**Hand-over note: press line visit**

The customer stamps body panels and still has people carrying them from one press to the next. They want a floor-standing six-axis robot arm that lifts a panel and its gripper out of one press and lays it in the next. We expect to build 200 a year, for them and for similar lines.

What they need:

- Payload 150 kg; reach 3200 mm, from the first axis to the wrist centre.
- A fully loaded 150° swing between presses in 3 s or less.
- A full turn of swing, because presses may stand all round.
- ISO 10218-1. The first axis needs a mechanical stop that holds at full speed, load and reach.
- Arm below 1600 kg, for their crane. The pedestal top is 900 × 700 mm, and the foot with its sockets must stay on it.
- Three shifts, 6000 h a year, and five years before an overhaul.
- Panels arrive wet with drawing oil and wash water: IP65 at the wrist, IP54 elsewhere.
- Their grippers fit ISO 9409-1-160-6-M10. The suction cups need air at 6 bar and eight signals, brought up as far as the elbow. The customer runs the rest.
- 400 V three-phase. Drives and safety circuits sit in our separate cabinet, which plugs in at the foot.

Price: to win against the usual offers, the arm without its cabinet must cost us no more than €33,000 to make.

Our shop turns, mills, grinds, hobs, welds, bends and laser-cuts sheet, and paints. We can call on iron, steel and light-metal foundries, die casters, a forge, plastics and rubber moulders, extruders, and the catalogue trade for drives, bearings, seals and electrics.

The designer's answer:

**What 150 kg at full reach does to the shoulder**

I put the shoulder 315 mm ahead of the first axis and 690 above the floor. The lower arm is 1170 long. The forearm is 1700, with its axis 210 above the elbow, which is 1713 in a straight line. The shoulder leans 80° forward, so the level reach is 315 + 1170 sin 80° + 1713 = 3180 mm.

There the payload alone puts 150 × 9.81 × 3.08 m = 4.5 kN m on the shoulder. With estimated link masses (lower arm 281 kg, elbow 178, forearm 93, wrist 38) the sum is about 11.4 kN m.

A parallel link would let the elbow's motor and reducer sit at the shoulder. They weigh 37 + 57 kg and cost 94 × 9.81 × 1.15 = 1.06 kN m, 9% of the sum. The link's own bars would take part of that back and add joints, so J3's drive rides on the elbow.

**A gas push instead of a counterweight**

A 48 N m motor through 191:1 gives 48 × 191 × 0.8 = 7.3 kN m, too little alone. A counterweight making 5.4 kN m on a 1 m tail weighs 550 kg and takes the arm to 1900 kg, past the limit. A bare drive needs a 75 N m motor and a larger reducer.

I use a bought nitrogen cylinder of 43 to 53 kN. At full lean it pushes with about 50 kN on a lever of 108 mm, which is 5.4 kN m. The reducer's worst holding torque then comes at 45° of lean, an estimated 6.95 kN m of its 7.0.

The cylinder swings in a slot of the lower arm, so its front pin is held at both ends. Two needle bearings run there on a case-hardened pin. The rear pin overhangs and leans under load, so that eye gets a spherical plain bearing.

**Six axes from three types of motor**

J1 to J3 use the same type of 7.5 kW motor. J3 needs only 4670 / (181 × 0.8) = 32 N m, but one type bought 600 times a year serves the price. All reducers are bought cycloidal ones, J4's as a component set; only J5 and J6 share a size.

- J1: 37.3 × 112/26 = 161:1 and 116°/s, rated at 110. The 3 s swing needs 75°/s with 1 s ramps. At full reach, loaded, that takes an estimated 4.8 kN m; the reducer is rated at 4.9, and 12 at peak.
- J2 and J3: motors on the axis; 95 and 100°/s. J3 holds an estimated 4.67 kN m of 5.0.
- J4: 3 kW, 105:1, 1.2 kN m. With the wrist bent square, the load on the flange asks 0.31.
- J5: 2.5 kW, 135:1 with its belt, 0.86 kN m against about 0.35.
- J6: 2.5 kW, 81:1, 0.52 kN m. It carries a load centre 350 mm off the flange's axis.

J1 and J4 have hollow reducers for the leads, so their motors stand beside the axis and drive through a spur stage. J1's motor stands on the turret. Beside the 484 mm reducer in the base it would need 484 + 180 + two 22 mm walls = 708 mm across, and the pedestal has 700. Ahead or behind there is room, but the motor is 337 long without its shaft and would stand 107 above the base's top, in the turret's way.

The J4 unit gives torque only. A bolted crossed roller bearing, 160 × 295 × 35, carries the forearm.

**Wrist motors in the fork**

Motors behind the elbow would need nested shafts, well over a metre long, through J4 and the forearm. Motors in the fork need only four leads there. I lay both motors across the root of the fork. The right belt drives J5's reducer. The left one drives a cross shaft inside the wrist's pivot sleeve, then a mitre pair and J6. Eccentrics tension both belts.

**A full turn, and still a stop**

A fixed stop loses the width of its two lugs: 44 + 48 mm on a radius of 289 is 18°. So the turret's dog pushes a slider along a channel in the base, and the stop comes at 181° either way. There a steel tube folds at a calculated 99 kN over 92 mm: 9.1 kJ. Arm and rotor bring an estimated 7.2 kJ, and the drive adds 4.9 kN m × 0.33 rad = 1.6.

J2 and J3 have polyurethane buffers 1° past their ranges. These take only what is left after the cabinet has braked the axis.

**Iron below, aluminium beyond the elbow**

At 200 a year a sand pattern pays. Metal dies don't, and welded boxes cost hours on every arm. Base, turret, lower arm and elbow are cored ductile iron, drafted, with 3 mm of stock on machined faces. The lower arm's middle is about 315 × 245 with walls of 15 to 17 mm. J2's 15 kN m peak gives about 11 MPa there, so stiffness governs.

At 45° of lean each kilogram at the wrist centre costs J2 25 N m, and it has 50 to spare. Forearm tube, fork, wrist body and covers are therefore sand-cast A356. Twenty-four M8 at 15 kN each join tube and fork.

The other families:

- Pinions and centre gears: 42CrMo4, hobbed. Only the teeth are induction-hardened, so they stay true without flank grinding.
- Cable tubes, trunnion, cross shaft, nose ring, seal ring, spacers: turned C45.
- Tool flange: turned 42CrMo4. Balancer pins: turned and ground 16MnCr5.
- J5 housing, wrist cap and motor mount: 6061, turned or milled.
- Stop slider and guide: milled steel. Crush tubes: turned mild steel.
- Plates, lids, brackets, cams, washers: laser-cut mild steel. Gaskets: cut from sheet.

Pilots centre the reducers, diamond pins clock them, and the screws carry the torque.

**Fourteen leads, ten of them to the elbow**

Each motor and encoder has its own lead; tool signals and air make fourteen. They rise through J1's 88 mm tube to a clamp on the turret. Ten go on in a 42 mm conduit outside the arm. Tool socket and air union sit at the elbow.

Four leads pass J4's tube, make one loose turn in the forearm and plug into a bulkhead. The tubes stay open and drain, so the bulkhead is where IP65 begins. Sponge gaskets seal the wrist covers. In the base, encoder cells sit in a shut room behind a lid.

**Building and servicing it**

The turret is built upside down, the base is bolted on, and both are turned over. Lower arm, elbow and forearm follow. The balancer is pinned without gas and charged last. The wrist is finished on a bench, held off the collar while its four leads are plugged in, then bolted on; it comes off whole the same way. Slots on both sides of each joint take a key for zeroing.

**Check against the brief**

The model doesn't have the changes called for below yet: it still has the smaller J2 reducer and its seats, the shoulder and rear balancer pin 20 mm further back, the 99 kN stop tube with the parts sized for it, and the 180 mm flange with its 50 mm recess.

- Payload 150 kg: missed in the worst pose. J2 holds it with its centre at the flange, with under 1% in hand. With the gripper held out level and the centre 200 mm beyond the flange, J2 needs 0.29 kN m more, and the payload drops to about 140 kg. With the gripper hanging down it stays at 150. J2 needs a larger reducer and wider seats for it: 7.5 kN m at 200:1, where the motor gives 48 × 200 × 0.8 = 7.7. J2 then holds 6.95 + 0.29 = 7.24 kN m, and J3 4.67 + 0.29 = 4.96 of its 5.0; both rest on estimated masses, so the links must be weighed.
- Reach 3200 mm: missed by 20 mm. The 80° lean limit costs 18 of them. Shoulder and rear balancer pin must sit 20 mm further ahead: 335 + 1152 + 1713 = 3200 mm. J1 then carries under 2% more.
- 150° in 3 s: 2.4 s at full reach by calculation, with 1 s ramps at 7 kN m; to be tested.
- Full turn: met, ±180°.
- ISO 10218-1: to be assessed together with the cabinet, which has to brake J2 and J3 before their buffers.
- First-axis stop: missed at the drive's peak torque. 9.1 kJ against 8.8 is a thin margin, and it holds only at 110°/s with the drive at its rated torque. At the 12 kN m peak the sum is 7.2 + 12 × 0.33 = 11.2 kJ, too much for the tube, and a stop can't count on the cabinet to limit both. Unchecked, the motor brings 116°/s and 120 × 161 × 0.8 = 15.5 kN m: 7.2 × (116/110)² + 15.5 × 0.33 = 13.1 kJ. Before release the tube must fold at about 170 kN, for 15.6 kJ. Dog, slider, base and J1's bearing must bear that, J2's bearing about 170 × 0.289 = 49 kN m of tilt, where it now takes 30 in an emergency stop, and every joint beyond it 170 / 99 = 1.7 times today's jolt. The folding force needs a drop test.
- Mass 1600 kg: met, 1350 kg.
- Foot 900 × 700: met, 739 × 607 over sockets and lid screws.
- 30,000 h: to be tested. The front needles are estimated at 38,000 h. The balancer stands beside J2's reducer and tilts its bearing, with J1's torque, by an estimated 14.4 of 15 kN m. The reducer's supplier must confirm that life, and all reducer ratings, J1's tilting moment among them, need checking before ordering.
- IP65 and IP54: sealed accordingly; to be tested.
- Gripper face: bolts and dowel met, centring missed. The standard's 100 mm recess would leave no wall beside the threads that hold the reducer, so it is 50, and the rim is 180 instead of 200. The flange must be 200 across and thick enough for a 100 mm recess ahead of those threads; the wrist must save that weight elsewhere, as J3 has only 5.0 − 4.67 − 0.29 = 0.04 kN m to spare.
- Air and eight signals at the elbow: met, with a union for 10 bar and twelve poles.
- 400 V three-phase, cabinet plugged in at the foot: met, with 400 V motors on all six axes and two sockets on the base.
- €33,000: not costed; bought parts, castings and shop hours must be priced and added up before release. Shared motors, stock reducers, sand patterns, unground gears and flat sheet parts serve it.

design.py (build123d, millimetres) builds the pieces and their assembly, and ends with product, the parts list, where each made piece names the folder of its shop programs. Its other words: bodies: what moves as one, the first standing still; joins: how the copies of a body hold; joints: a tree, each at 0 in the pose drawn; stops: copies that meet at the end of a range; loops: pins that close a linkage; couples: gears, screws, belts and cables; cables: drawn only; order: each copy with the way it comes from, and how far; show: about six seconds of the product at work; stands: false if it is held, hung or bolted down; mounted: what a wall, door or bench holds; yearly: how many are made in a year; spec: the ratings, loads, sizes and flows of such a product; drives: what moves each axis; tools: tool points with their payload. Part 1 of 5:

FILE: design.py
"""Six-axis press-tending robot: 150 kg at 3200 mm.

Each link is drawn in its own frame: x forward, y to the robot's left, z up or along the link.
"""
import math
from collections import namedtuple
from functools import cache

from build123d import *


Bolts = namedtuple("Bolts", "count pcd size start")
Motor = namedtuple("Motor", "square corner pilot bolts flange stator brake cap_d cap shaft_d shaft key")
Reducer = namedtuple("Reducer", "carrier pilot flange_d flange_from flange_to length bore case_bolts carrier_bolts face_ring case_dowel carrier_dowel")
Stage = namedtuple("Stage", "module pinion wheel angle")
Belt = namedtuple("Belt", "teeth driven driver centres")
Plug = namedtuple("Plug", "size pitch length key")
Lead = namedtuple("Lead", "d socket axis conduit")

# Axes
SHOULDER_X, SHOULDER_Z = 315, 690
ARM_LENGTH, ELBOW_OFFSET, FOREARM_LENGTH, FLANGE_X = 1170, 210, 1700, 210
SWING, LEAN, RAISE, TILT = 5, 35, 13.5, 31
J2_RANGE, J3_RANGE, OVERRUN = (-60, 80), (-100, 80), 1  # from upright, and from square; the buffers are met so far beyond

# Screws, ISO 4762, class 12.9, all put in with thread locker: pitch, clearance hole, head, counterbore, key
PITCH = {3: 0.5, 4: 0.7, 5: 0.8, 6: 1, 8: 1.25, 10: 1.5, 12: 1.75, 16: 2}
CLEAR = {3: 3.4, 4: 4.5, 5: 5.5, 6: 6.6, 8: 9, 10: 11, 12: 13.5, 16: 17.5, 20: 22}
HEAD = {3: 5.5, 4: 7, 5: 8.5, 6: 10, 8: 13, 10: 16, 12: 18, 16: 24}
SINK = {3: 6.5, 4: 8, 5: 10, 6: 11, 8: 15, 10: 18, 12: 20, 16: 26, 20: 40}
SOCKET = {3: 2.5, 4: 3, 5: 4, 6: 5, 8: 6, 10: 8, 12: 10, 16: 14}
STOCK, REAMING = 3, 0.3  # on the machined faces of castings; left for a reamer
LEAD_IN = 1
PLAY, TIGHT, SLIDING = 0.04, 0.02, 0.02  # of pilots, h7 in H7, off the male part; of bearing rings, m5 on one seat and H7, G7 or g6 on the other
FLOAT = 1.5  # the end play of a sliding ring
RING_CORD, RING_GROOVE = 3, (4, 2.4)  # O-rings; width and depth of their grooves
SMALL_PLUG, PLUG, LARGE_PLUG = Plug(10, 1, 8, 5), Plug(16, 1.5, 10, 8), Plug(24, 1.5, 12, 12)  # grease plugs, DIN 906
DOWEL = {8: 20, 12: 30}  # stepped diamond pins, shank's diameter and whole length; one clocks each bolted joint of the axes, and leaves the centring to its pilot
DOWEL_PLAY, DOWEL_LAND, DOWEL_RELIEF = 0.1, 1.5, 30  # of the head in its hole; width of its two lands; angle of its four flats
DOWEL_STEP, DOWEL_SINK, DOWEL_LEAD = 2, 0.2, 1.5  # the head's hole is this much smaller than the shank; the shoulder lies this far under the joint; chamfer of the foot
BUFFER_D, BUFFER_HIGH, BUFFER_STUD = 50, 20, (10, 16)  # of the second and third axis

# Grease nipples, DIN 71412 A
GREASE_NIPPLE_D = 8  # thread, major diameter
GREASE_NIPPLE_DEEP = 5.5  # length of the thread
GREASE_NIPPLE_AF = 9  # hexagon, across flats
GREASE_NIPPLE_BODY = 3  # height of the hexagon
GREASE_NIPPLE_ANGLE = 0  # the head's lean from the thread's axis
GREASE_NIPPLE_Z = 3  # height at which the head's axis leaves the thread's
GREASE_NIPPLE_OUT = 0  # along the head's axis to its foot
GREASE_NIPPLE_HEAD = 6.5  # diameter of the head's bead, which the coupler grips
NIPPLE, NIPPLE_SINK = Plug(GREASE_NIPPLE_D, 1, GREASE_NIPPLE_DEEP, GREASE_NIPPLE_AF), (18, 12)  # its counterbore takes the gun's coupler

# Each axis is zeroed by a stepped key that enters a slot on either side of its joint; each slot is milled from its link's pilot and dowel
ZERO_SLOT, ZERO_DEPTH, ZERO_NOTCH = (28, 12, 4.5), 14, 7  # long, wide, corner; depth of those cut along the axis, and of those cut across a rim
J1_ZERO, J2_ZERO, J3_ZERO, J4_ZERO, J5_ZERO = (293, 300), (150, 210, 205), (45, 163, 206), 170, (-30, -103, -124)  # where their middles lie

# Servo motors, with brake and encoder
MAIN_MOTOR = Motor(180, 232, 114.3, Bolts(4, 200, 12, 45), 18, 225, 66, 100, 46, 35, 79, (10, 3.3))
ROLL_MOTOR = Motor(130, 165, 110, Bolts(4, 145, 8, 45), 12, 145, 45, 80, 35, 24, 55, (8, 3.3))
WRIST_MOTOR = Motor(100, 130, 95, Bolts(4, 115, 6, 45), 10, 135, 38, 56, 32, 24, 35, (8, 3.3))
MOTOR_SPIGOT, MOTOR_SHOULDER = 4, 6

# Cycloidal reducers, measured from the carrier's output face
# Stock frames: J2 as RV-700N, J3 as Fine Cyclo UA80, J5 and J6 as UA35; J4 is a component set, whose carrier is led by the forearm's own bearing
J1_REDUCER = Reducer(360, 430, 484, 51, 100, 115, 150, Bolts(24, 456, 12, 7.5), Bolts(18, 300, 16, 15), 104, Bolts(1, 456, 12, 0), Bolts(1, 300, 12, 15))
J2_REDUCER = Reducer(315, 353, 395, 92, 127, 160, 62, Bolts(24, 374, 12, 7.5), Bolts(20, 275, 16, 9), 150, Bolts(1, 374, 12, 0), Bolts(1, 275, 12, 0))
J3_REDUCER = Reducer(253, 284, 325, 21, 51, 125, 62, Bolts(24, 304, 12, 7.5), Bolts(18, 196, 16, 0), 120, Bolts(1, 304, 12, 0), Bolts(1, 148, 12, 10))
J4_REDUCER = Reducer(150, 200, 250, 30, 55, 78, 90, Bolts(12, 226, 10, 15), Bolts(16, 128, 10, 11.25), 66, Bolts(1, 226, 8, 0), Bolts(1, 128, 8, 0))
WRIST_REDUCER = Reducer(140, 158, 189, 26, 44, 66, 40, Bolts(16, 174, 8, 11.25), Bolts(16, 110, 10, 11.25), 126, Bolts(1, 174, 8, 0), Bolts(1, 76, 8, 0))
J4_CASE_FROM, J4_FRONT_RING = 21, 25.5  # the set has no output bearing: its case ends short, and leaves the ground rim of the carrier for a seal
J1_RATIO, J2_RATIO, J3_RATIO, J4_RATIO, WRIST_RATIO = 37.3, 191, 181, 36.75, 81
J1_STAGE, J4_STAGE = Stage(2.5, 26, 112, 240), Stage(2, 29, 83, 150)
BACKLASH = 0.06

# Base
PLATE_FRONT, PLATE_REAR, PLATE_HALF, PLATE_TOP, PAD_R, PAD_HIGH = 352, -353, 298, 45, 100, 10
BASE_TOP, CONE_FOOT, CONE_TOP = 230, 303, 272
BOX_HALF, WALL_X, WALL_HALF = 205, -255, 292
SIDE_BOX_FROM, SIDE_BOX_TO, SIDE_BOX_TOP = -125, 183, 172
J1_SEAT, BASE_DECK, BASE_HOLE, WELL_R, BASE_WALL = 185, 150, 150, 238, 22
FLOOR_HOLES = [(x, side * y) for x, y in ((300, 180), (228, 254), (-228, 238), (-186, 272)) for side in (1, -1)]
FLOOR_DOWELS = [(277, 230), (277, -230)]
REAR_WINDOW, REAR_WINDOW_Z = (240, 100), 122
SIDE_WINDOW, SIDE_WINDOW_X, SIDE_WINDOW_Z = (200, 64), 25, 108
BATTERY_BACK, GLAND_X, BOARD_X = -246, -40, 48
REAR_SCREWS = [(x, y) for x in (-135, 0, 135) for y in (-65, 65)]
SIDE_SCREWS = [(x, y) for x in (-116, 0, 116) for y in (-40, 40)]
TRACK_X, TRACK_WIDE, TRACK_DEEP, TRACK_FLOOR = -289, 46, 44, 10  # the channel of the first axis' stop
GUIDE_REAR, GUIDE_FRONT, GUIDE_FOOT, GUIDE_TOP, GUIDE_HIGH, GUIDE_SUNK = -57, -9, 150, 132, 38, 4  # the wedge over it, from the channel's middle; half lengths
GUIDE_SCREWS, TRACK_LID_SCREWS = [(-37, y) for y in (-90, -30, 30, 90)], [(-37, y) for y in (170, 265)]
SLIDER_LENGTH, SLIDER_TRAVEL, FINGER_WIDTH, FINGER_FRONT, FINGER_TOP = 150, 51, 48, 33, 32
CRUSH_TUBE, CRUSH_SPIGOT, CRUSH_SEAT, CRUSH_FIT = (32, 25, 148), 31, 8, 0.05  # outside, bore, length
DRAIN_ANGLE, DRAIN_R, DRAIN_Z, DRAIN_D, DRAIN_RING, DRAIN_PAD = 235, 110, 168, 8, 12, 287  # J1 grease outlet, through the carrier and the deck

# Turret
FOOT_R, FOOT_Z, DECK_Z, J1_MOTOR_Z, GEAR_ROOM_Z = 272, 290, 418, 404, 372
DRUM_R, DRUM_FAR, DRUM_NEAR, DRUM_BORE, J2_SEAT, J2_FACE_D = 217, -45, 118, 406, -5, 324
PROW = [  # z, rear, front, right, left, widest at
    (296, -150, 264, -240, 240, 40), (350, -100, 308, -228, 256, 70), (420, -10, 370, -180, 252, 150),
    (490, 70, 436, -116, 200, 240), (560, 120, 482, -62, 145, 300), (630, 135, 500, -36, 108, 315)]
WEB_FAR, WEB_NEAR, WEB_THICK, TURRET_WALL = 88, 138, 46, 24
ANCHOR_X, ANCHOR_Z, ANCHOR_R, ANCHOR_Y, ANCHOR_DEPTH = -250, 572, 58, 215, 80  # the balancer's rear pivot
FORK_PAD_X, FORK_PAD_Y, FORK_PAD_Z, FORK_PAD_PITCH = 128, 292, 333, 52
DOG_R, DOG_HALF, DOG_Z = 292, 22, 246
STOP_ANGLE, STOP_R, STOP_Y = -33, 248, 88  # forward stop of the shoulder
BACK_STOP = (-211, 450, 115)  # where the arm's back meets its buffer: x, z, y
LEDGE_HOLES, LEDGE_HOLE_Y = (-20, 20), 280
BRACKET_SCREWS, TURRET_HOLDER = [(-35, 230), (65, 230)], (-30, 300)
CLAMP_X, CLAMP_SIZE, CLAMP_SCREWS, CLAMP_POST, DECK_HOLDER = -188, (80, 116, 20), [(-50, 0), (50, 0)], 120, (-226, 72)

# Lower arm
ARM_PARTING, ARM_WALL = 152, 15
HUB_R, HUB_IN, HUB_OUT, LUG_IN, LUG_OUT, LUG_R = 200, 122, 205, 300, 346, 88
PIVOT_X, PIVOT_Z = 118, 55  # the balancer's front pivot
HEAD_R, HEAD_IN, CUP_D, CUP_FLOOR, J3_SEAT = 158, 140, 266, 186, 146
LEDGE_Y, LEDGE_R, LID_D, LID_BOLTS = 245, 114, 256, Bolts(4, 242, 5, 45)
ARM = [  # z, front and rear at the parting, front and rear at the outer face, inner face, outer face
    (130, 215, -8, 176, -3, 97, 346), (200, 224, -41, 152, -35, 95, 346), (280, 214, -82, 124, -76, 95, 346),
    (350, 196, -142, 103, -136, 95, 346), (420, 173, -208, 84, -201, 95, 346), (500, 143, -210, 65, -202, 97, 346),
    (590, 110, -205, 50, -197, 100, 345), (720, 70, -201, 36, -193, 108, 342), (830, 58, -199, 33, -192, 116, 335),
    (920, 64, -195, 46, -188, 126, 325), (1000, 80, -188, 68, -181, 133, 316), (1090, 118, -172, 112, -166, 136, 305)]
HEAD_OUT, HEAD_SLOPE = 295, 0.125
ARM_BOSSES = [(6, 930, 330, 12), (-150, 925, 330, 12), (38, 436, 352, 12), (30, 298, 358, 22)]  # x, z, top, radius
ARM_HOLDERS = [(-62, 362, 350, 180), (-62, 1020, 320, 0)]  # x, z, pad, turn
J3_STOP_ANGLE, J3_STOP_R, J3_STOP_Y, J3_STOP_HALF = 222, 196, 98, 22  # a block on the inner face, with a buffer each way
CORE_HOLE_X, CORE_HOLE_Z, CORE_HOLE_D, ARM_GATE = -62, 900, 90, (-211, 500)

# Balancer
BALANCER_Y, BALANCER_D, BARREL_LENGTH, ROD_D, PIN_D = 252.5, 88, 560, 64, 50  # with the rear buffer squeezed flat, the barrel clears the anchor by 9 and the rod's eye by 16
FRONT_EYE, REAR_EYE = (84, 90), (96, 70)  # diameter, width
FRONT_NEEDLES, EYE_SEAL = (PIN_D, 62, 35), (PIN_D, 62, 5)  # two bearings and two lip seals in the front eye
EYE_RIB = (58, 4)  # the shoulder between them, where the grease comes in
BALL_D, BALL_WIDE, BALL_SEAT, BALL_SEAT_WIDE = 66, 35, 75, 28  # the rear eye's spherical plain bearing, ISO 12240-1 GE 50, which follows the pin as it leans under load
EYE_SHOULDER, EYE_CLIP, EYE_CLIP_GROOVE = (68, 8), (2.5, 6.6), (78, 2.65)  # its outer ring lies between this recess's shoulder and a circlip DIN 472: thickness, width
SPACER_D, SPACER_BORE, SPACER_LENGTH = 55, PIN_D + 0.2, 20  # one on each side of its inner ring
SPACER_COLLAR, EYE_MOUTH = (60, 3), 57  # the eye's mouth keeps the inner spacer in by its collar, and in line for the pin
EYE_PLAY, REAR_HEAD_D = 0.5, 78  # end play under the pin's head
CAP_D, CAP_FLOOR, PIN_END = 116, 320, 178
PIN_SCREWS = Bolts(3, 82, 6, 90)

# Elbow
BOSS_R, ELBOW_NEAR, J3_MOTOR_Y, RING_R, RING_FRONT = 164, 95, -45, 152, 294
J4_SEAT, J4_MOTOR_X, J4_ROOM_X, HOOD_FAR = 294, 147, 173, 8
ROLLER_X, ROLLER, ROLLER_PITCH, ROLLER_D = 288, (160, 295, 35), 227.5, 14  # the forearm's crossed roller bearing, size RU228
ROLLER_INNER, ROLLER_OUTER, ROLLER_SINK = Bolts(12, 184, 10, 15), Bolts(12, 270, 10, 15), (17.5, 10.8)
ELBOW_HOLDER = (212, 243, 154, 25)  # x, z, pad, turn
END_HOLDER = (205, 140, -150, 150)
MARK_Y, MARK_R, MARK_DEPTH = 150, 34, 8  # face and radius of the zero mark's boss; its slot
HOOD_HOLES = [(-5, 251), (-10, 212)]
TAG_X, TAG_Z, TAG_SCREWS, TAG_END = 285, 232, [(-172, -22), (-172, 22)], -330

# Forearm
ROOT_R, ROOT_BACK, ROOT_FRONT, TUBE_R, TUBE_WALL, WEB_X = 146, 325, 341, 122, 10, 363
ROOT_SHOULDER, ROOT_BLEND = 110, 6  # the shoulder stands under the wall, on a web of 40: 5 MPa a kN m in the blend, 48 at the third axis' peak
COLLAR_R, COLLAR_X, COLLAR_THICK, COLLAR_SPIGOT = 141, 832, 22, 224
FORK_FLANGE, COLLAR_THREAD, COLLAR_DRILLED = 26, 18.5, 21
COLLAR_BORE, NECK_BORE, SPIGOT_LENGTH, COLLAR_SEAT = 208, 192, 8, 20
# The collar's screws are drawn to 20 N m only, 15 kN: 130 MPa under their washers, and 2 d of thread that strips at 37 kN; each carries 3.9 kN at the third axis' peak, 12 with prying
COLLAR_BOLTS, COLLAR_DOWEL, BULKHEAD_BOLTS = Bolts(24, 264, 8, 7.5), Bolts(1, 264, 8, 0), Bolts(6, 208, 5, 0)
FLAT_FROM, FLAT_TO, FLAT_Y, WEB_HOLE = 565, 735, 114, 108

# Fork and wrist, from the wrist centre
FORK_R, FORK_REAR, FORK_CORNER, FORK_WALL, CHEEK, CHEEK_GAP = 108, -402, 70, 10, 20.5, 2.5
NECK_R, NECK_ROOT_R, NECK_BLEND, FAR_COVER_REAR = 107, 116, 20, -322
J5_BELT, J6_BELT = Belt(88, 40, 24, 223.07), Belt(107, 24, 24, 332)  # HTD 8M
BELT_PITCH, BELT_WIDTH, BELT_BACK, BELT_LAND = 8, 20, 1.55, 0.69
BELT_TOOTH = [(0.96, 3.17), (1.77, 2.61), (2.37, 1.56), (2.9, 0)]
PULLEY_WIDTH, PULLEY_HUB, PULLEY_RECESS = 26, 8, 4.5
MOTOR_PLATE, PLATE_EDGE, PLATE_SCREWS = 10, 54, [(x, y) for x in (-6, 34) for y in (-68, 68)]
J5_RISE, MOUNT_ROOF, MOUNT_EDGE, MOUNT_HOLE = 42, 12, 64, 11  # the J5 motor's mount
CAM_D, CAM_FLATS, CAM_THICK, CAM_THROW = 28, 24, 5, 4  # eccentrics that tension the belts
GASKET, COVER_WALL, COVER_EDGE, NEAR_COVER, FAR_COVER = 1, 6, 34, 51, 93
COVER_GASKET, COVER_GAP, COVER_FOOT = 3, 2, 9  # closed-cell NBR sponge, squeezed to the gap; each post's foot passes through it and bears on the cheek
COVER_STOCK, GASKET_BULGE = COVER_GAP + 2, 0.5  # on the rim, and the feet are milled out of it; the gasket's edge lies so far inside the seam
COVER_THREAD, NEAR_SCREW, FAR_SCREW = 8, 55, 80
COVER_BOSS = (13, 20)  # radius and depth
NEAR_POSTS = [(x, y) for x, high in ((52, 58), (-120, 72), (-255, 72)) for y in (-high, high)]
FAR_POSTS = [(x, y) for x, high in ((-84, 72), (-140, 72), (-299, 40)) for y in (-high, high)]
BARREL_R, BARREL_LEFT, BARREL_RIGHT, NOSE_R, NOSE_X, NOSE_BLEND, BACK_X, BACK_HOLE = 100, 116, 102, 98, 142, 20, -86, 130
J5_SEAT, J6_SEAT, FLANGE_BACK, FLANGE_D = -99, 186, 182, 180
TOOL_BOLTS, TOOL_DOWEL = Bolts(6, 160, 10, 30), Bolts(1, 160, 10, 240)  # threads and dowel of ISO 9409-1-160-6-M10
TOOL_RECESS = (50, 10)
FLANGE_MARK, RING_DOWEL = 3, 14  # depth of the zero mark in its rim; length of the dowel that clocks the nose ring
TRUNNION_D, TRUNNION_END, TRUNNION_BOLTS, CAP_BOLTS = 80, 66, Bolts(6, 102, 6, 0), Bolts(4, 146, 5, 45)
TRUNNION_BORE, CHEEK_THREAD = TRUNNION_D + SLIDING, 13.5
MITRE_MODULE, MITRE_TEETH, MITRE_FACE, MITRE_SEAT, MITRE_BACK, SHAFT_D = 3, 22, 15, 31.5, 70, 20
MITRE_SPIRAL, MITRE_SHIM = 35, (28, SHAFT_D, 1)  # each gear's shim is chosen from 0.6 to 1.4, for the contact pattern and 0.12 of backlash
KEY = (6, 6, 20)  # DIN 6885

# Bearings and lip seals: bore, outside, width
J1_BEARING, THIN_BEARING, SHAFT_BEARING = (150, 190, 20), (80, 100, 10), (20, 42, 12)
J1_RING_SEAT, J4_RING_SEAT, SHAFT_SEAT = J1_BEARING[1] + 3 * SLIDING, THIN_BEARING[1] + SLIDING, SHAFT_BEARING[1] + SLIDING / 2
J5_RING_SEAT = THIN_BEARING[1] - 2 * TIGHT  # P7, in aluminium
J1_SEAL, J4_SEAL, J5_SEAL, INPUT_SEAL, SHAFT_SEAL = (100, 120, 12), (60, 80, 8), (80, 100, 10), (28, 42, 7), (25, 40, 7)
J4_OUTPUT_SEAL = (J4_REDUCER.carrier, 180, 12)
J1_TUBE_BOLTS, J4_TUBE_BOLTS = Bolts(4, 124, 6, 45), Bolts(4, 88, 5, 45)
J1_SUN_BOLTS, J4_SUN_BOLTS = Bolts(6, 180, 8, 0), Bolts(6, 108, 6, 0)

# Harness
CONDUIT, HOLDER_HIGH, HOLDER_PITCH, SHEET, LID_SHEET, BRACKET_SHEET = 42, 34, 72, 4, 2, 6
HOLDER_PLATE = [(-22, -48, 6), (80, -48, 30), (80, 48, 30), (-22, 48, 6)]
SOCKET_Y, SOCKET_CUT, SOCKET_SCREWS = (28, -28), (113, 35), [(x, y) for x in (-65, 65) for y in (-17.5, 17.5)]  # size 24B, power and signals
EARTH, AIR_INLET = (-67.5, 65), (98, 0)
LEAD_PITCH, SOCKET_GRIP, BATTERY_LEAD = 17, 45, Lead(5, -37.5, None, None)
LEADS = {  # diameter; place along its socket; in the first axis, in pitches; in the conduit, as radius and angle
    "J1 power": Lead(14, -45, (-0.5, -1.5), None), "J2 power": Lead(14, -27, (0.5, -1.5), None), "J3 power": Lead(14, -9, (0.5, -0.5), (11.2, 270)),
    "J4 power": Lead(11, 9, (1.5, -0.5), (12.7, 334)), "J5 power": Lead(11, 27, (1.5, 0.5), (12.7, 27)), "J6 power": Lead(11, 45, (0.5, 0.5), (12.7, 80)),
    "J1 encoder": Lead(6, -45, (-1.5, -1.5), None), "J2 encoder": Lead(6, -30, (1.5, -1.5), None), "J3 encoder": Lead(6, 15, (-0.5, 0.5), (0, 0)),
    "J4 encoder": Lead(6, 0, (-0.5, -0.5), (15.2, 226)), "J5 encoder": Lead(6, -15, (-1.5, -0.5), (15.2, 201)), "J6 encoder": Lead(6, 30, (-1.5, 0.5), (15.2, 176)),
    "tool": Lead(6, 45, (-1.5, 1.5), (15.2, 151)), "air": Lead(8, None, (-0.5, 1.5), (14.2, 122))}
WRIST_WAYS, WRIST_SOCKETS = 9, 24  # the four wrist leads lie so far off both middle planes, in the fourth axis and at the bulkhead
WRIST_LEADS = {"J5 encoder": 120, "J5 power": 120, "J6 encoder": 180, "J6 power": 180}  # round the bulkhead, with the angle between each plug's two keys
SERVICE_LOOP = [  # their turn in the forearm: x, radius, angle; slope to the axis, and heading from the radius
    (450, 58, 40, 1.3, 50), (505, 80, 110, 1.8, 84), (565, 82, 190, 1.9, 90), (625, 80, 268, 1.7, 96), (685, 62, 330, 1, 125)]
CELL_X, CELL_Y, CELL_PEGS = -16, 11, [(2.75, 6), (49.2, -6)]
BOARD, BOARD_SCREWS, STANDOFF = (110, 56, 1.6), [(x, y) for x in (-50, 50) for y in (-23, 23)], 8


# ---------------------------------------------------------------- Sketches and features
AXES = {"+X": (1, 0, 0), "-X": (-1, 0, 0), "+Y": (0, 1, 0), "-Y": (0, -1, 0), "+Z": (0, 0, 1), "-Z": (0, 0, -1)}
DOWN = (Align.CENTER, Align.CENTER, Align.MAX)
UP = (Align.CENTER, Align.CENTER, Align.MIN)
CUT = Mode.SUBTRACT
FLIP = Rot(180, 0, 0)


def facing(way, x=0, y=0, z=0):
    """The face at that point which looks that way."""
    return Plane((x, y, z), (0, 1, 0) if "X" in way else (1, 0, 0), AXES[way])


def polar(r, angle):
    return r * math.cos(math.radians(angle)), r * math.sin(math.radians(angle))


def ring(face, bolts):
    return [face.location * Pos(*polar(bolts.pcd / 2, bolts.start + 360 * k / bolts.count)) for k in range(bolts.count)]


def spots(face, points):
    return [face.location * Pos(*p) for p in points]


def corners(points):
    """A closed outline as (start, middle or None, end) for each corner; a third number rounds it, or chamfers it if negative."""
    out = []
    for before, here, after in zip([points[-1], *points[:-1]], points, [*points[1:], points[0]]):
        at, size = Vector(*here[:2]), here[2] if len(here) > 2 else 0
        a, b = ((Vector(*p[:2]) - at).normalized() for p in (before, after))
        half = math.radians(a.get_angle(b)) / 2
        leg = size / math.tan(half) if size > 0 else -size
        middle = at + (a + b).normalized() * size * (1 / math.sin(half) - 1) if size > 0 else None
        out.append((at + a * leg, middle, at + b * leg))
    return out


def outline(points):
    """The face inside such an outline."""
    turns, edges = corners(points), []
    for (start, middle, end), (following, _, _) in zip(turns, [*turns[1:], turns[0]]):
        if (end - start).length > 1e-6:
            edges.append(Edge.make_line(start, end) if middle is None else Edge.make_three_point_arc(start, middle, end))
        if (following - end).length > 1e-6:
            edges.append(Edge.make_line(end, following))
    face = Face(Wire(edges))
    return face if face.normal_at().Z > 0 else -face


def oblong(long, wide, r):
    return [(x * long / 2, y * wide / 2, r) for x, y in ((1, 1), (-1, 1), (-1, -1), (1, -1))]


def turned(profile, at=Plane.XY, mode=Mode.ADD):
    """Revolves (radius, height) about the normal of a face."""
    revolve(Plane(at.origin, at.x_dir, -at.y_dir) * outline(profile), Axis(at.origin, at.z_dir), mode=mode)


def side_slab(points, y0, y1, mode=Mode.ADD, taper=0):
    """An outline in (x, z), from y0 to y1."""
    face = facing("-Y", y=y0) * outline(points)
    extrude(-face if y1 > y0 else face, abs(y1 - y0), taper=taper, mode=mode)


def plan_slab(points, z0, z1, taper=0, mode=Mode.ADD):
    """An outline in (x, y), from z0 to z1."""
    face = Pos(0, 0, z0) * outline(points)
    extrude(face if z1 > z0 else -face, abs(z1 - z0), taper=taper, mode=mode)


def block(x0, x1, y0, y1, z0, z1, mode=Mode.ADD):
    with Locations(((x0 + x1) / 2, (y0 + y1) / 2, (z0 + z1) / 2)):
        Box(abs(x1 - x0), abs(y1 - y0), abs(z1 - z0), mode=mode)


def boss(face, r, depth, draft=3):
    """A drafted boss whose top is the face."""
    turned([(0, 0), (r, 0, 2), (r + depth * math.tan(math.radians(draft)), -depth), (0, -depth)], face)


def skim(face, d, above=2 * STOCK):
    """Takes the stock off a round face."""
    with Locations(face.location):
        Cylinder(d / 2, above, align=UP, mode=CUT)


def seat(face, d, depth, lead=LEAD_IN):
    """A bore with its lead-in."""
    turned([(0, 0), (d / 2 + lead, 0), (d / 2, -lead), (d / 2, -depth), (0, -depth)], face, CUT)


def holes(places, d, depth, above=0):
    with Locations(*[p * Pos(0, 0, above) for p in places]):
        Cylinder(d / 2, depth + above, align=DOWN, mode=CUT)


def spigot(bore):
    """The male part of a pilot."""
    return bore - PLAY


def spoke(angle, points, x=0, z=0):
    """Points along and across a ray that leaves (x, z) at that angle, as (x, z)."""
    (c, s) = polar(1, angle)
    return [(x + r * c - t * s, z + r * s + t * c, *more) for r, t, *more in points]


def spoke_frame(angle, x=0, z=0):
    """Its x lies along that ray, and its z across."""
    return Pos(x, 0, z) * Rot(0, -angle, 0)


def drill_depth(size, depth, pitch=None):
    """How deep the full diameter goes under a thread."""
    return depth + 3 * (pitch or PITCH[size])


def tapped(places, size, depth, pitch=None, drilled=None):
    """Blind threads, in holes of the tap drill."""
    holes(places, size - (pitch or PITCH[size]), drilled or drill_depth(size, depth, pitch))
    holes(places, size, depth)


def plug_hole(place, depth, plug=PLUG):
    tapped([place], plug.size, plug.length + 3, plug.pitch, depth)


def zero_slot(face):
    """The outline of a zero mark's slot, along the face's x."""
    return face * outline(oblong(*ZERO_SLOT))


def rim_mark(face, angle, r):
    """A place on a face across y, with its x on the ray at that angle."""
    c, s = polar(1, angle)
    return Plane(face.origin + Vector(c, 0, s) * r, (c, 0, s), face.z_dir)


def carrier_pin(output, r):
    """The place of a carrier's dowel, with its diameter; z points out of the piece that holds it, and x away from the pilot."""
    return ring(output, r.carrier_dowel)[0] * Rot(0, 0, r.carrier_dowel.start), r.carrier_dowel.size


def case_pin(output, r, in_front=False):
    """The same for a case, whose flange lies on its rear face, or on its front."""
    return (ring(output.offset(r.flange_from), r.case_dowel)[0] if in_front else ring(output.offset(r.flange_to), r.case_dowel)[0] * FLIP), r.case_dowel.size


def pin_depth(d):
    return DOWEL[d] / 2 + 2


def pin_floor(d):
    return pin_depth(d) + 1


def pin_holes(*pins):
    """Reamed, in holes of the drill that goes before."""
    for place, d in pins:
        holes([place], d - REAMING, pin_floor(d))
        holes([place], d, pin_depth(d))


def ring_groove(bore, face):
    """For an O-ring in a flat face."""
    r, (wide, deep) = bore / 2 - 0.5, RING_GROOVE
    turned([(r, 0), (r + wide, 0), (r + wide, -deep), (r, -deep)], face, CUT)


def keyed_bore(d, key, z0, z1):
    """A bore with its keyway toward x."""
    holes([Pos(0, 0, z1)], d, z1 - z0)
    block(0, d / 2 + key[1], -key[0] / 2, key[0] / 2, z0, z1, CUT)


def evenly(rows, count):
    """Rows at even steps along curves that pass through the given ones without overshoot."""
    steps = [math.hypot(b[0] - a[0], max(abs(v - u) for u, v in zip(a[1:], b[1:]))) for a, b in zip(rows, rows[1:])]
    rates = [[(v - u) / h for u, v in zip(a, b)] for a, b, h in zip(rows, rows[1:], steps)]
    slopes = [rates[0], *([2 * p * q / (p + q) if p * q > 0 else 0 for p, q in zip(a, b)] for a, b in zip(rates, rates[1:])), rates[-1]]
    out = []
    for i in range(count):
        s, k = i * sum(steps) / (count - 1), 0
        while k < len(steps) - 1 and s > steps[k]:
            s, k = s - steps[k], k + 1
        t, h = s / steps[k], steps[k]
        out.append([(1 + 2 * t) * (1 - t) ** 2 * a + t * (1 - t) ** 2 * h * p + t * t * (3 - 2 * t) * b + t * t * (t - 1) * h * q
                    for a, b, p, q in zip(rows[k], rows[k + 1], slopes[k], slopes[k + 1])])
    return out


def oval(z, rear, front, right, left, widest, full=0.6):
    """A level section of four full quarters, longest at y = 0."""
    edges = []
    for x, y in ((front, left), (rear, left), (rear, right), (front, right)):
        edges.append(Edge.make_bezier((x, 0, z), (x, full * y, z), (widest + full * (x - widest), y, z), (widest, y, z)))
    return Wire(edges)


def arm_section(z, front, rear, front_out, rear_out, inner, outer, edge=24):
    """A section of the lower arm: drafted both ways from the parting, with round edges."""
    draft = (ARM_PARTING - inner) * 0.08
    points = [Vector(x, y, z) for x, y in ((front, ARM_PARTING), (front_out, outer), (rear_out, outer), (rear, ARM_PARTING), (rear + draft, inner), (front - draft, inner))]
    leg = lambda a, b: a + (b - a).normalized() * edge * math.tanh(0.45 * (b - a).length / edge)
    edges = []
    for a, b, c, d in (points[:4], [*points[3:], points[0]]):
        start, end = (Vector(p.X + 0.08 * (q.X - p.X), p.Y + 0.25 * (q.Y - p.Y), z) for p, q in ((a, b), (d, c)))
        edges += [Edge.make_bezier(a, start, leg(b, start)), Edge.make_bezier(leg(b, start), b, leg(b, c)), Edge.make_line(leg(b, c), leg(c, b)),
                  Edge.make_bezier(leg(c, b), c, leg(c, end)), Edge.make_bezier(leg(c, end), end, d)]
    return Wire(edges)


def centres(stage):
    return stage.module * (stage.pinion + stage.wheel) / 2


# ---------------------------------------------------------------- Base
J1_OUTPUT = facing("+Z", z=J1_SEAT)
BASE_UNDER = facing("-Z", z=BASE_DECK)
REAR_FACE = facing("-X", x=PLATE_REAR, z=REAR_WINDOW_Z)
SIDE_FACE = facing("-Y", SIDE_WINDOW_X, -PLATE_HALF, SIDE_WINDOW_Z)
GLAND_FACE = facing("-Y", GLAND_X, BATTERY_BACK + 2, SIDE_WINDOW_Z)
BOARD_FACE = facing("-Y", BOARD_X, BATTERY_BACK + 2, SIDE_WINDOW_Z)
GUIDE_FACE, GUIDE_PAD_X = facing("+Z", x=TRACK_X, z=BASE_TOP - GUIDE_SUNK), WALL_X + 1
TRACK_HALF = SLIDER_TRAVEL + SLIDER_LENGTH / 2 + CRUSH_TUBE[2] - CRUSH_SEAT
TRACK, TRACK_LID_HOLES = (TRACK_WIDE, 2 * TRACK_HALF, 8.5), [(x, side * y) for side in (1, -1) for x, y in TRACK_LID_SCREWS]
BASE_MARK = facing("+Z", J1_ZERO[0], 0, BASE_TOP - 8)
BASE_PIN = carrier_pin(J1_OUTPUT, J1_REDUCER)
DRAIN = Pos(*polar(DRAIN_R, DRAIN_ANGLE), 0)
BASE_PLUG = Rot(0, 0, DRAIN_ANGLE) * Pos(DRAIN_PAD, 0, DRAIN_Z) * Rot(0, 90, 0), DRAIN_PAD + 6 - DRAIN_R
PAD_CENTRES = [(x, side * (PLATE_HALF - PAD_R)) for x in (PLATE_FRONT - PAD_R, PLATE_REAR + PAD_R + 20) for side in (1, -1)]
REAR_PAD, SIDE_PAD = (300, 160), (256, 96)


def both_sides(half):
    """An outline from its left half."""
    return [*half, *[(p[0], -p[1], *p[2:]) for p in half[::-1]]]


@cache
def base_outside():
    with BuildPart() as base:
        plate = both_sides([(PLATE_FRONT, PLATE_HALF, PAD_R), (PLATE_REAR + 2, PLATE_HALF, 12)])
        plan_slab(plate, PLATE_TOP, PAD_HIGH, 1.5)
        for x, y in PAD_CENTRES:
            boss(facing("-Z", x, y, -STOCK), PAD_R - 4, PAD_HIGH + STOCK + 2)
        turned([(0, PLATE_TOP - 5), (CONE_FOOT + 9, PLATE_TOP - 5), (CONE_FOOT + 9, PLATE_TOP), (CONE_FOOT, PLATE_TOP + 4), (CONE_FOOT - 4, PLATE_TOP + 16),
                (CONE_TOP + 7, BASE_TOP - 42, 90), (CONE_TOP - 8, BASE_TOP, 8), (0, BASE_TOP)])
        for side in (1, -1):
            extrude(facing("+X") * outline([(side * y, z) for y, z in ((PLATE_HALF - 0.5, 25), (PLATE_HALF, PLATE_TOP), (PLATE_HALF - 2, 90), (330, 90), (330, 25))]), 150, both=True, mode=CUT)
        box = both_sides([(-100, BOX_HALF), (WALL_X, BOX_HALF, 14), (WALL_X, WALL_HALF + 4, 10), (PLATE_REAR + 2, WALL_HALF + 4, 10)])
        plan_slab(box, PLATE_TOP, BASE_TOP, 1)
        plan_slab([(SIDE_BOX_FROM, -100), (SIDE_BOX_FROM, 2 - PLATE_HALF, 10), (SIDE_BOX_TO, 2 - PLATE_HALF, 10), (SIDE_BOX_TO, -100)], PLATE_TOP, SIDE_BOX_TOP, 1)
        for face, size in ((REAR_FACE, REAR_PAD), (SIDE_FACE, SIDE_PAD)):  # pads for the lids
            extrude(face.offset(STOCK) * outline(oblong(*size, 10)), -16)
        block(PLATE_REAR - STOCK, PLATE_REAR + 10, -40, 40, PLATE_TOP - 4, PLATE_TOP + 10)  # gate pad
        plan_slab([(240, -14), (288, -14, 3), (288, 14, 3), (240, 14)], 150, BASE_MARK.origin.Z, 2)  # lug of the zero mark
        plan_slab([(12, 240), (12, 288, 3), (44, 288, 3), (44, 240)], 120, BASE_TOP - 3, 2)
        plan_slab(spoke(DRAIN_ANGLE, [(264, -18), (DRAIN_PAD + 0.6, -18, 3), (DRAIN_PAD + 0.6, 18, 3), (264, 18)]), 120, DRAIN_Z + 18, 1)  # for the drain's plug
        extrude(GUIDE_FACE.offset(GUIDE_SUNK) * outline(oblong(TRACK[0] - 2 * STOCK, TRACK[1] - 2 * STOCK, 10)), STOCK - TRACK_DEEP - GUIDE_SUNK, taper=2, mode=CUT)
    return base.part


@cache
def base_rooms():
    """The hollow under the deck with the reducer's well and the rear window, and the shut room of the cells."""
    with BuildPart() as room:
        half, wing, back, under = BOX_HALF - BASE_WALL, WALL_HALF - BASE_WALL, PLATE_REAR + BASE_WALL, GUIDE_FACE.origin.Z - TRACK_DEEP - TRACK_FLOOR
        plan_slab(both_sides([(-150, half), (WALL_X - BASE_WALL, half, 20), (WALL_X - BASE_WALL, wing, 12), (back, wing, 12)]), 30, BASE_TOP - 44)
        side_slab([(PLATE_REAR, under), (WALL_X + 6, under, 10), (WALL_X + 14, BASE_TOP), (PLATE_REAR, BASE_TOP)], -WALL_HALF, WALL_HALF, CUT)  # metal under the stop's channel
        turned([(0, BASE_DECK), (WELL_R + BASE_WALL, BASE_DECK, 12), (WELL_R + BASE_WALL, BASE_TOP), (0, BASE_TOP)], mode=CUT)
        turned([(0, -40), (268, -40), (272, PLATE_TOP), (WELL_R + 20, BASE_DECK, 25), (BASE_HOLE / 2, BASE_DECK), (BASE_HOLE / 2, J1_SEAT + STOCK), (J1_REDUCER.carrier / 2 - STOCK, J1_SEAT + STOCK),
                (J1_REDUCER.carrier / 2 - STOCK, J1_SEAT + 6), (WELL_R - 2, J1_SEAT + 6, 12), (WELL_R, BASE_TOP), (WELL_R - 2, BASE_TOP + 30), (0, BASE_TOP + 30)])
        extrude(REAR_FACE.offset(40) * outline(oblong(*REAR_WINDOW, 15)), -75)
        block(SIDE_BOX_FROM - 10, SIDE_BOX_TO, -PLATE_HALF, BATTERY_BACK + 14, PLATE_TOP + 10, BASE_DECK + 5, CUT)
    with BuildPart() as cells:
        extrude(SIDE_FACE.offset(40) * outline(oblong(*SIDE_WINDOW, 12)), -75)
        side_slab([(x, z, 12) for x, z in ((SIDE_BOX_FROM + BASE_WALL, 70), (SIDE_BOX_TO - BASE_WALL, 70), (SIDE_BOX_TO - BASE_WALL, 146), (SIDE_BOX_FROM + BASE_WALL, 146))], -PLATE_HALF + BASE_WALL + 2, BATTERY_BACK)
    return room.part, cells.part


def make_base():
    with BuildPart() as base:
        add(base_outside())
        add(base_rooms(), mode=CUT)
        block(-400, 400, -400, 400, -10, 0, CUT)
        block(PLATE_REAR - 10, PLATE_REAR, -200, 200, 0, BASE_TOP, CUT)
        block(-200, 200, -PLATE_HALF - 10, -PLATE_HALF, 0, BASE_TOP, CUT)
        block(PLATE_REAR - 10, GUIDE_PAD_X, -PLATE_HALF, PLATE_HALF, GUIDE_FACE.origin.Z, BASE_TOP + 1, CUT)
        extrude(GUIDE_FACE * outline(oblong(*TRACK)), -TRACK_DEEP, mode=CUT)
        extrude(zero_slot(BASE_MARK), -ZERO_DEPTH, mode=CUT)
        seat(J1_OUTPUT.offset(6), J1_REDUCER.carrier, 6)
        holes(ring(BASE_UNDER, J1_REDUCER.carrier_bolts), CLEAR[16], J1_SEAT - BASE_DECK)
        holes(ring(BASE_UNDER, J1_REDUCER.carrier_bolts), SINK[16], 2)
        pin_holes(BASE_PIN)
        holes([J1_OUTPUT.location * DRAIN], DRAIN_D, J1_SEAT - DRAIN_Z)
        plug_hole(*BASE_PLUG)
        floor = Plane.XY.offset(PLATE_TOP)
        holes(spots(floor, FLOOR_HOLES), CLEAR[20], PLATE_TOP)
        holes(spots(floor, FLOOR_HOLES), SINK[20], 2, above=8)
        holes(spots(floor, FLOOR_DOWELS), 20, PLATE_TOP)
        tapped(spots(REAR_FACE, REAR_SCREWS), 6, 14)
        tapped(spots(REAR_FACE, [EARTH]), 8, 14)
        tapped(spots(SIDE_FACE, SIDE_SCREWS), 6, 13)
        holes(spots(BOARD_FACE, BOARD_SCREWS), SINK[6], 0, above=STOCK)
        tapped(spots(BOARD_FACE, BOARD_SCREWS), 3, 7)
        skim(GLAND_FACE, 22)
        holes([GLAND_FACE.location], 12, 14)
        tapped(spots(GUIDE_FACE, GUIDE_SCREWS), 12, 24)
        tapped(spots(GUIDE_FACE, TRACK_LID_HOLES), 6, 14)
    return base.part


# ---------------------------------------------------------------- Turret
J1_MOTOR_X, J1_MOTOR_Y = polar(centres(J1_STAGE), J1_STAGE.angle)
J1_MOTOR_FACE = Plane(Pos(J1_MOTOR_X, J1_MOTOR_Y, J1_MOTOR_Z) * Rot(0, 0, J1_STAGE.angle))
TURRET_UNDER = facing("-Z", z=J1_SEAT + J1_REDUCER.flange_to)
GEAR_ROOF = facing("-Z", z=GEAR_ROOM_Z)
J1_SEAL_FACE, DECK = GEAR_ROOF.offset(-J1_BEARING[2] - 3), facing("+Z", z=DECK_Z)
SHOULDER = facing("+Y", SHOULDER_X, 0, SHOULDER_Z)
J2_OUTPUT = SHOULDER.offset(J2_SEAT)
J2_MOTOR_FACE = facing("-Y", SHOULDER_X, DRUM_FAR, SHOULDER_Z)
ANCHOR_FACE = facing("+Y", ANCHOR_X, ANCHOR_Y, ANCHOR_Z)
ANCHOR_BACK = facing("-Y", ANCHOR_X, WEB_FAR, ANCHOR_Z)
STOP_FACE = Plane(spoke_frame(STOP_ANGLE, SHOULDER_X, SHOULDER_Z) * Pos(STOP_R, STOP_Y, 0))
BACK_ANGLE, BACK_POST = 90 - J2_RANGE[0] + OVERRUN, BUFFER_HIGH - BACK_STOP[0]
BACK_STOP_FACE = Plane(spoke_frame(BACK_ANGLE, SHOULDER_X, SHOULDER_Z) * Pos(BACK_STOP[1], BACK_STOP[2], BACK_POST) * FLIP)
TURRET_PINS = [case_pin(J1_OUTPUT, J1_REDUCER), carrier_pin(J2_OUTPUT, J2_REDUCER)]
MOTOR_CHORD = MAIN_MOTOR.square / 2 + 5  # the J1 motor's face is cut short toward the axis, where the seal sits
LEDGE_FACES = [facing("+Y", x, LEDGE_HOLE_Y, FORK_PAD_Z) for x in LEDGE_HOLES]
FORK_PAD_FACES = [facing(way, x, side * FORK_PAD_Y, FORK_PAD_Z) for way, side in (("+Y", 1), ("-Y", -1)) for x in (FORK_PAD_X, -FORK_PAD_X)]
FORK_PAD_HOLES = [(-FORK_PAD_PITCH / 2, 0), (FORK_PAD_PITCH / 2, 0)]
WEB = [(150, 400), (150, 668), (0, 662, 300), (ANCHOR_X, ANCHOR_Z + 45), (ANCHOR_X - 30, ANCHOR_Z - 40), (-192, 492, 40), (-200, 400)]
CLAMP_FACE, DECK_HOLDER_FACE = facing("+Z", CLAMP_X, 0, DECK_Z), Plane(Pos(*DECK_HOLDER, DECK_Z) * Rot(0, 0, 90))
HOLDER_HOLES = [(0, -HOLDER_PITCH / 2), (0, HOLDER_PITCH / 2)]
TURRET_PLUGS = [  # where, and how deep the way is drilled
    (Pos(SHOULDER_X, 60, SHOULDER_Z) * Rot(0, 18, 0) * Pos(0, 0, DRUM_R + 6), 30),  # into the dry drum, to look for leaks
    (Pos(SHOULDER_X, -20, SHOULDER_Z) * Rot(0, -18, 0) * Pos(0, 0, DRUM_R + 6), DRUM_R - 47),  # J2 grease inlet, between two screws into the motor's pilot
    (Pos(-112, 45, DECK_Z), 50)]  # J1 grease inlet
TURRET_MARKS = [facing("-Z", J1_ZERO[1], 0, DOG_Z), rim_mark(SHOULDER.offset(DRUM_NEAR), *J2_ZERO[:2])]  # in the dog, and in the drum's rim
ANCHOR_RIB = [(95, 100), (95, 140), (-20, 188, 200), (-130, 196, 200), (ANCHOR_X, 196), (ANCHOR_X, 100)]


def motor_flat(more=0):
    """The face that the J1 motor stands on, or one so much larger all round."""
    with BuildSketch() as flat:
        Circle(MAIN_MOTOR.corner / 2 + 3 + more)
        with Locations((-MOTOR_CHORD - more, 0)):
            Rectangle(100, 300, align=(Align.MAX, Align.CENTER), mode=CUT)
        fillet([v for v in flat.vertices() if v.X < 0], 12)
    return flat.sketch.face()

@cache
def turret_outside():
    with BuildPart() as turret:
        add(Solid.make_loft([oval(*row) for row in evenly(PROW, 9)]))
        block(-300, 600, DRUM_NEAR - 3, 400, DECK_Z, 700, CUT)  # room for the arm's hub
        turned([(0, FOOT_Z), (FOOT_R, FOOT_Z, 5), (FOOT_R, 356, 34), (FOOT_R - 12, 372, 26), (FOOT_R - 14, DECK_Z, 12), (0, DECK_Z)])
        turned([(0, STOCK), (178, STOCK, 4), (182, 80), (0, 80)], J2_MOTOR_FACE, CUT)  # room for the screws round the motor
        turned([(0, DRUM_FAR - STOCK), (156, DRUM_FAR - STOCK), (162, DRUM_FAR + 2), (DRUM_R - 1, DRUM_FAR + 4, 22), (DRUM_R, 0),
                (DRUM_R - 2, DRUM_NEAR + STOCK), (0, DRUM_NEAR + STOCK)], SHOULDER.rotated((0, 90, 0)))
        for place, _ in TURRET_PLUGS[:2]:
            boss(Plane(place), 15, 16)
        turned([(0, FOOT_Z + 8), (110, FOOT_Z + 8, 6), (118, 360, 100), (118, J1_MOTOR_Z + STOCK), (0, J1_MOTOR_Z + STOCK)], facing("+Z", J1_MOTOR_X, J1_MOTOR_Y))
        side_slab(WEB, WEB_NEAR - WEB_THICK, WEB_NEAR)
        turned([(0, DRUM_NEAR + STOCK), (HUB_R + 7, DRUM_NEAR + STOCK), (HUB_R + 8, WEB_NEAR + 1), (0, WEB_NEAR + 1)], SHOULDER, CUT)
        plan_slab(ANCHOR_RIB, 556, 600)
        plan_slab([(10, 96), (125, 96), (125, 40)], 600, 660)  # gusset from web to drum
        turned([(0, WEB_FAR - STOCK), (ANCHOR_R + 3, WEB_FAR - STOCK), (ANCHOR_R + 2, WEB_NEAR + 10), (ANCHOR_R - 10, ANCHOR_Y + STOCK), (0, ANCHOR_Y + STOCK)], facing("+Y", ANCHOR_X, 0, ANCHOR_Z))
        side_slab([(92, 410), (112, 410), (140, 478), (120, 478)], 100, 190)  # rib under the drum
        ledge = both_sides([(FORK_PAD_X + 122, 120), (FORK_PAD_X + 104, 200, 120), (FORK_PAD_X + 44, FORK_PAD_Y + STOCK), (FORK_PAD_X - 42, FORK_PAD_Y + STOCK), (FORK_PAD_X - 50, FORK_PAD_Y - 12, 8),
                            (50 - FORK_PAD_X, FORK_PAD_Y - 12, 8), (42 - FORK_PAD_X, FORK_PAD_Y + STOCK), (-FORK_PAD_X - 40, FORK_PAD_Y + STOCK), (-FORK_PAD_X - 44, 170)])
        plan_slab(ledge, FORK_PAD_Z - 20, FORK_PAD_Z + 20)
        turned([(0, FOOT_Z + 1), (246, FOOT_Z + 1), (246, TURRET_UNDER.origin.Z - STOCK), (0, TURRET_UNDER.origin.Z - STOCK)])
        skirt = Plane.XZ.rotated((0, 0, -42)) * outline([(246, FOOT_Z + 8), (246, 275), (FOOT_R - 2, 275, 4), (FOOT_R - 1, FOOT_Z + 8)])
        revolve(skirt, Axis.Z, 84)
        side_slab([(250, DOG_Z, 3), (DOG_R, DOG_Z, 5), (DOG_R, 284, 8), (250, 296)], -DOG_HALF, DOG_HALF)
        side_slab(spoke(STOP_ANGLE, [(200, 0), (STOP_R + 24, 0), (STOP_R + 24, -24), (200, -56)], SHOULDER_X, SHOULDER_Z), STOP_Y - 27, DRUM_NEAR - 3)
        post = [(BACK_STOP[1] + r, BACK_POST + t) for r, t in ((28, 0), (-28, 0), (-65, 56), (-10, 110), (40, 110))]
        side_slab(spoke(BACK_ANGLE, post, SHOULDER_X, SHOULDER_Z), WEB_NEAR - WEB_THICK, WEB_NEAR)
        plan_slab([(-45, 220), (-45, 270, 8), (70, 270, 8), (70, 220)], FORK_PAD_Z + 19, DECK_Z - 2)  # under the bracket
        side_slab([(-200, DECK_Z), (DECK_HOLDER[0] - 47, DECK_Z, 3), (DECK_HOLDER[0] - 47, DECK_Z - 18), (-225, 350)], DECK_HOLDER[1] - 19, DECK_HOLDER[1] + 19)
        boss(DECK.offset(STOCK), 72, 8)
        block(-60, 90, 212, 248, DECK_Z - 10, DECK_Z + STOCK)
    return turret.part


@cache
def turret_rooms():
    """The gear room under the deck, the drum, and the hollow of the neck, open to the rear."""
    w, ceiling = TURRET_WALL, DECK_Z - TURRET_WALL - 4
    prow = Solid.make_loft([oval(z, rear + w, front - 1.3 * w, right + 1.2 * w, left - w, widest) for z, rear, front, right, left, widest in evenly(PROW, 9)])
    with BuildPart() as gears:
        add(prow)
        block(-300, 600, -300, 300, ceiling, 700, CUT)
        block(-300, 600, -300, 300, 250, FOOT_Z + 38, CUT)
        turned([(0, 240), (J1_REDUCER.pilot / 2 - STOCK, 240), (J1_REDUCER.pilot / 2 - STOCK, FOOT_Z + 34), (FOOT_R - w - 4, FOOT_Z + 36, 12), (FOOT_R - w - 12, ceiling, 12), (0, ceiling)])
        for x, y, r in ((0, 0, J1_BEARING[1] / 2 + 16), (J1_MOTOR_X, J1_MOTOR_Y, MAIN_MOTOR.corner / 2 + 20)):
            turned([(0, GEAR_ROOM_Z - STOCK), (r, GEAR_ROOM_Z - STOCK, 6), (r + 3, DECK_Z), (0, DECK_Z)], facing("+Z", x, y), CUT)
        turned([(0, FOOT_Z), (50, FOOT_Z), (50, DECK_Z + 30), (0, DECK_Z + 30)])
    with BuildPart() as drum:
        turned([(0, DRUM_FAR - 40), (50, DRUM_FAR - 40), (50, J2_SEAT + STOCK), (J2_REDUCER.carrier / 2 - STOCK, J2_SEAT + STOCK), (J2_REDUCER.carrier / 2 - STOCK, J2_SEAT + 6),
                (DRUM_BORE / 2 - 12, J2_SEAT + 6, 12), (DRUM_BORE / 2 - 10, 45, 20), (DRUM_BORE / 2 - 2, 65, 20), (DRUM_BORE / 2, DRUM_NEAR + STOCK), (DRUM_BORE / 2 - 2, DRUM_NEAR + 40), (0, DRUM_NEAR + 40)], SHOULDER)
    with BuildPart() as neck:
        roof = [(SHOULDER_X + x, SHOULDER_Z + z) for x, z in (polar(DRUM_R + 2, a) for a in (-86, -110, -130, -152))]
        add(prow)
        block(-300, 600, -300, 300, 250, DECK_Z + 4, CUT)
        block(-300, 600, DRUM_NEAR - w - 8, 300, 250, 700, CUT)
        turned([(0, -150), (200, -150), (200, DRUM_FAR - 8), (DRUM_R + 2, DRUM_FAR + 4, 10), (DRUM_R + 2, 150), (0, 150)], SHOULDER, CUT)
        side_slab([(60, DECK_Z + 4), (roof[0][0], DECK_Z + 4, 14), (*roof[0], 14), (*roof[1], 150), (*roof[2], 150), (*roof[3], 8), (60, roof[3][1])], -14, WEB_FAR - 8)
        turned([(0, DECK_Z + STOCK), (76, DECK_Z + STOCK, 3), (80, roof[3][1]), (0, roof[3][1])])
        extrude(J1_MOTOR_FACE.offset(STOCK) * motor_flat(2), 90 - STOCK)
    with BuildPart() as anchor:
        turned([(0, STOCK - ANCHOR_DEPTH), (PIN_D / 2 - STOCK, STOCK - ANCHOR_DEPTH), (PIN_D / 2 - STOCK, 50), (0, 50)], ANCHOR_FACE)
    return gears.part, drum.part, neck.part, anchor.part


def make_turret():
    with BuildPart() as turret:
        add(turret_outside())
        add(turret_rooms(), mode=CUT)
        skim(TURRET_UNDER, 492, STOCK)
        seat(TURRET_UNDER, J1_REDUCER.pilot, 18)
        tapped(ring(TURRET_UNDER, J1_REDUCER.case_bolts), 12, 26)
        skim(GEAR_ROOF, J1_BEARING[1] + 10)
        seat(GEAR_ROOF, J1_RING_SEAT, J1_BEARING[2] + FLOAT)
        holes([GEAR_ROOF.location], J1_BEARING[1] - 14, J1_BEARING[2] + 3)
        seat(J1_SEAL_FACE, J1_SEAL[1], J1_SEAL[2] + 2)
        holes([GEAR_ROOF.location], J1_SEAL[0] + 8, DECK_Z + STOCK - GEAR_ROOM_Z + 1)
        extrude(J1_MOTOR_FACE * motor_flat(), 2 * STOCK, mode=CUT)
        seat(J1_MOTOR_FACE, MAIN_MOTOR.pilot, 40)
        tapped(ring(J1_MOTOR_FACE, MAIN_MOTOR.bolts), 12, 21)
        block(-62, 92, 210, 250, DECK_Z, DECK_Z + 10, CUT)
        tapped(spots(DECK, BRACKET_SCREWS), 8, 16)
        skim(SHOULDER.offset(DRUM_NEAR), 2 * DRUM_R, WEB_NEAR - DRUM_NEAR + 2)
        seat(J2_OUTPUT.offset(6), J2_REDUCER.carrier, 6)
        skim(J2_MOTOR_FACE, J2_FACE_D)
        seat(J2_MOTOR_FACE, MAIN_MOTOR.pilot, J2_SEAT - DRUM_FAR)
        holes(ring(J2_MOTOR_FACE, J2_REDUCER.carrier_bolts), CLEAR[16], J2_SEAT - DRUM_FAR)
        tapped(ring(J2_MOTOR_FACE, MAIN_MOTOR.bolts), 12, 24)
        skim(ANCHOR_FACE, 2 * ANCHOR_R)
        seat(ANCHOR_FACE, PIN_D, ANCHOR_DEPTH)
        holes([ANCHOR_BACK.location], CLEAR[16], 50)
        skim(ANCHOR_BACK, 40)
        for face in FORK_PAD_FACES:
            with Locations(face.location):
                Box(100, 44, 2 * STOCK, align=UP, mode=CUT)
            tapped(spots(face, FORK_PAD_HOLES), 16, 26)
        tapped([face.location for face in LEDGE_FACES], 6, 12)
        tapped([STOP_FACE.location, BACK_STOP_FACE.location], BUFFER_STUD[0], BUFFER_STUD[1] + 3)
        tapped([*spots(CLAMP_FACE, CLAMP_SCREWS), *spots(DECK_HOLDER_FACE, HOLDER_HOLES)], 6, 12)
        pin_holes(*TURRET_PINS)
        for face in TURRET_MARKS:
            extrude(zero_slot(face), -ZERO_DEPTH, mode=CUT)
        for place, depth in TURRET_PLUGS:
            plug_hole(place, depth)
    return turret.part


# ---------------------------------------------------------------- Lower arm
HUB_FACE = facing("-Y", y=HUB_IN)
HEAD_FACE = facing("-Y", 0, HEAD_IN, ARM_LENGTH)
CUP_FACE = facing("+Y", 0, CUP_FLOOR, ARM_LENGTH)
LEDGE_FACE = facing("+Y", 0, LEDGE_Y, ARM_LENGTH)
CAP_FACE = facing("+Y", PIVOT_X, CAP_FLOOR, PIVOT_Z)
ARM_SLOT = [(-260, 432), (PIVOT_X + 57, PIVOT_Z + 15, 46), (PIVOT_X + 34, -120), (-260, -120)]
ARM_PLUG = Pos(0, 164, 0) * Rot(0, -135, 0) * Pos(0, 0, HUB_R + 1), 50  # J2 grease outlet
ARM_HOLDER_FACES = [Plane(facing("+Y", x, y, z).location * Rot(0, 0, turn - 90)) for x, z, y, turn in ARM_HOLDERS]
J2_CASE_FRAME, J3_CARRIER_FRAME = facing("+Y", y=J2_SEAT), facing("-Y", 0, J3_SEAT, ARM_LENGTH)
ARM_PINS = [case_pin(J2_CASE_FRAME, J2_REDUCER), carrier_pin(J3_CARRIER_FRAME, J3_REDUCER)]
ARM_MARKS = [rim_mark(HUB_FACE, J2_ZERO[0], J2_ZERO[2]), rim_mark(HEAD_FACE, *J3_ZERO[:2])]
HUB_SEAT = J2_REDUCER.length - J2_REDUCER.flange_to + 3
STRIKE_ANGLE = STOP_ANGLE + J2_RANGE[1] + OVERRUN
J3_STOP_FACES = [spoke_frame(J3_STOP_ANGLE, z=ARM_LENGTH) * Pos(J3_STOP_R, J3_STOP_Y, 0) * turn * Pos(0, 0, J3_STOP_HALF) for turn in (Pos(), FLIP)]


def arm_rows():
    """The arm's sections, closed by the round lug below and the round head above."""
    lug = [(PIVOT_Z + dz, PIVOT_X + dx, PIVOT_X - dx, PIVOT_X + dx - 4, PIVOT_X - dx + 4, 102, LUG_OUT) for dx, dz in (polar(LUG_R, a) for a in (-78, -60, -40, -20, 0))]
    head = [(ARM_LENGTH + dz, dx, -dx, dx - 4, 4 - dx, HEAD_IN - 4, HEAD_OUT - HEAD_SLOPE * dz) for dx, dz in (polar(HEAD_R, a) for a in (0, 16, 32, 48, 64, 82))]
    return [*lug, *ARM, *head]
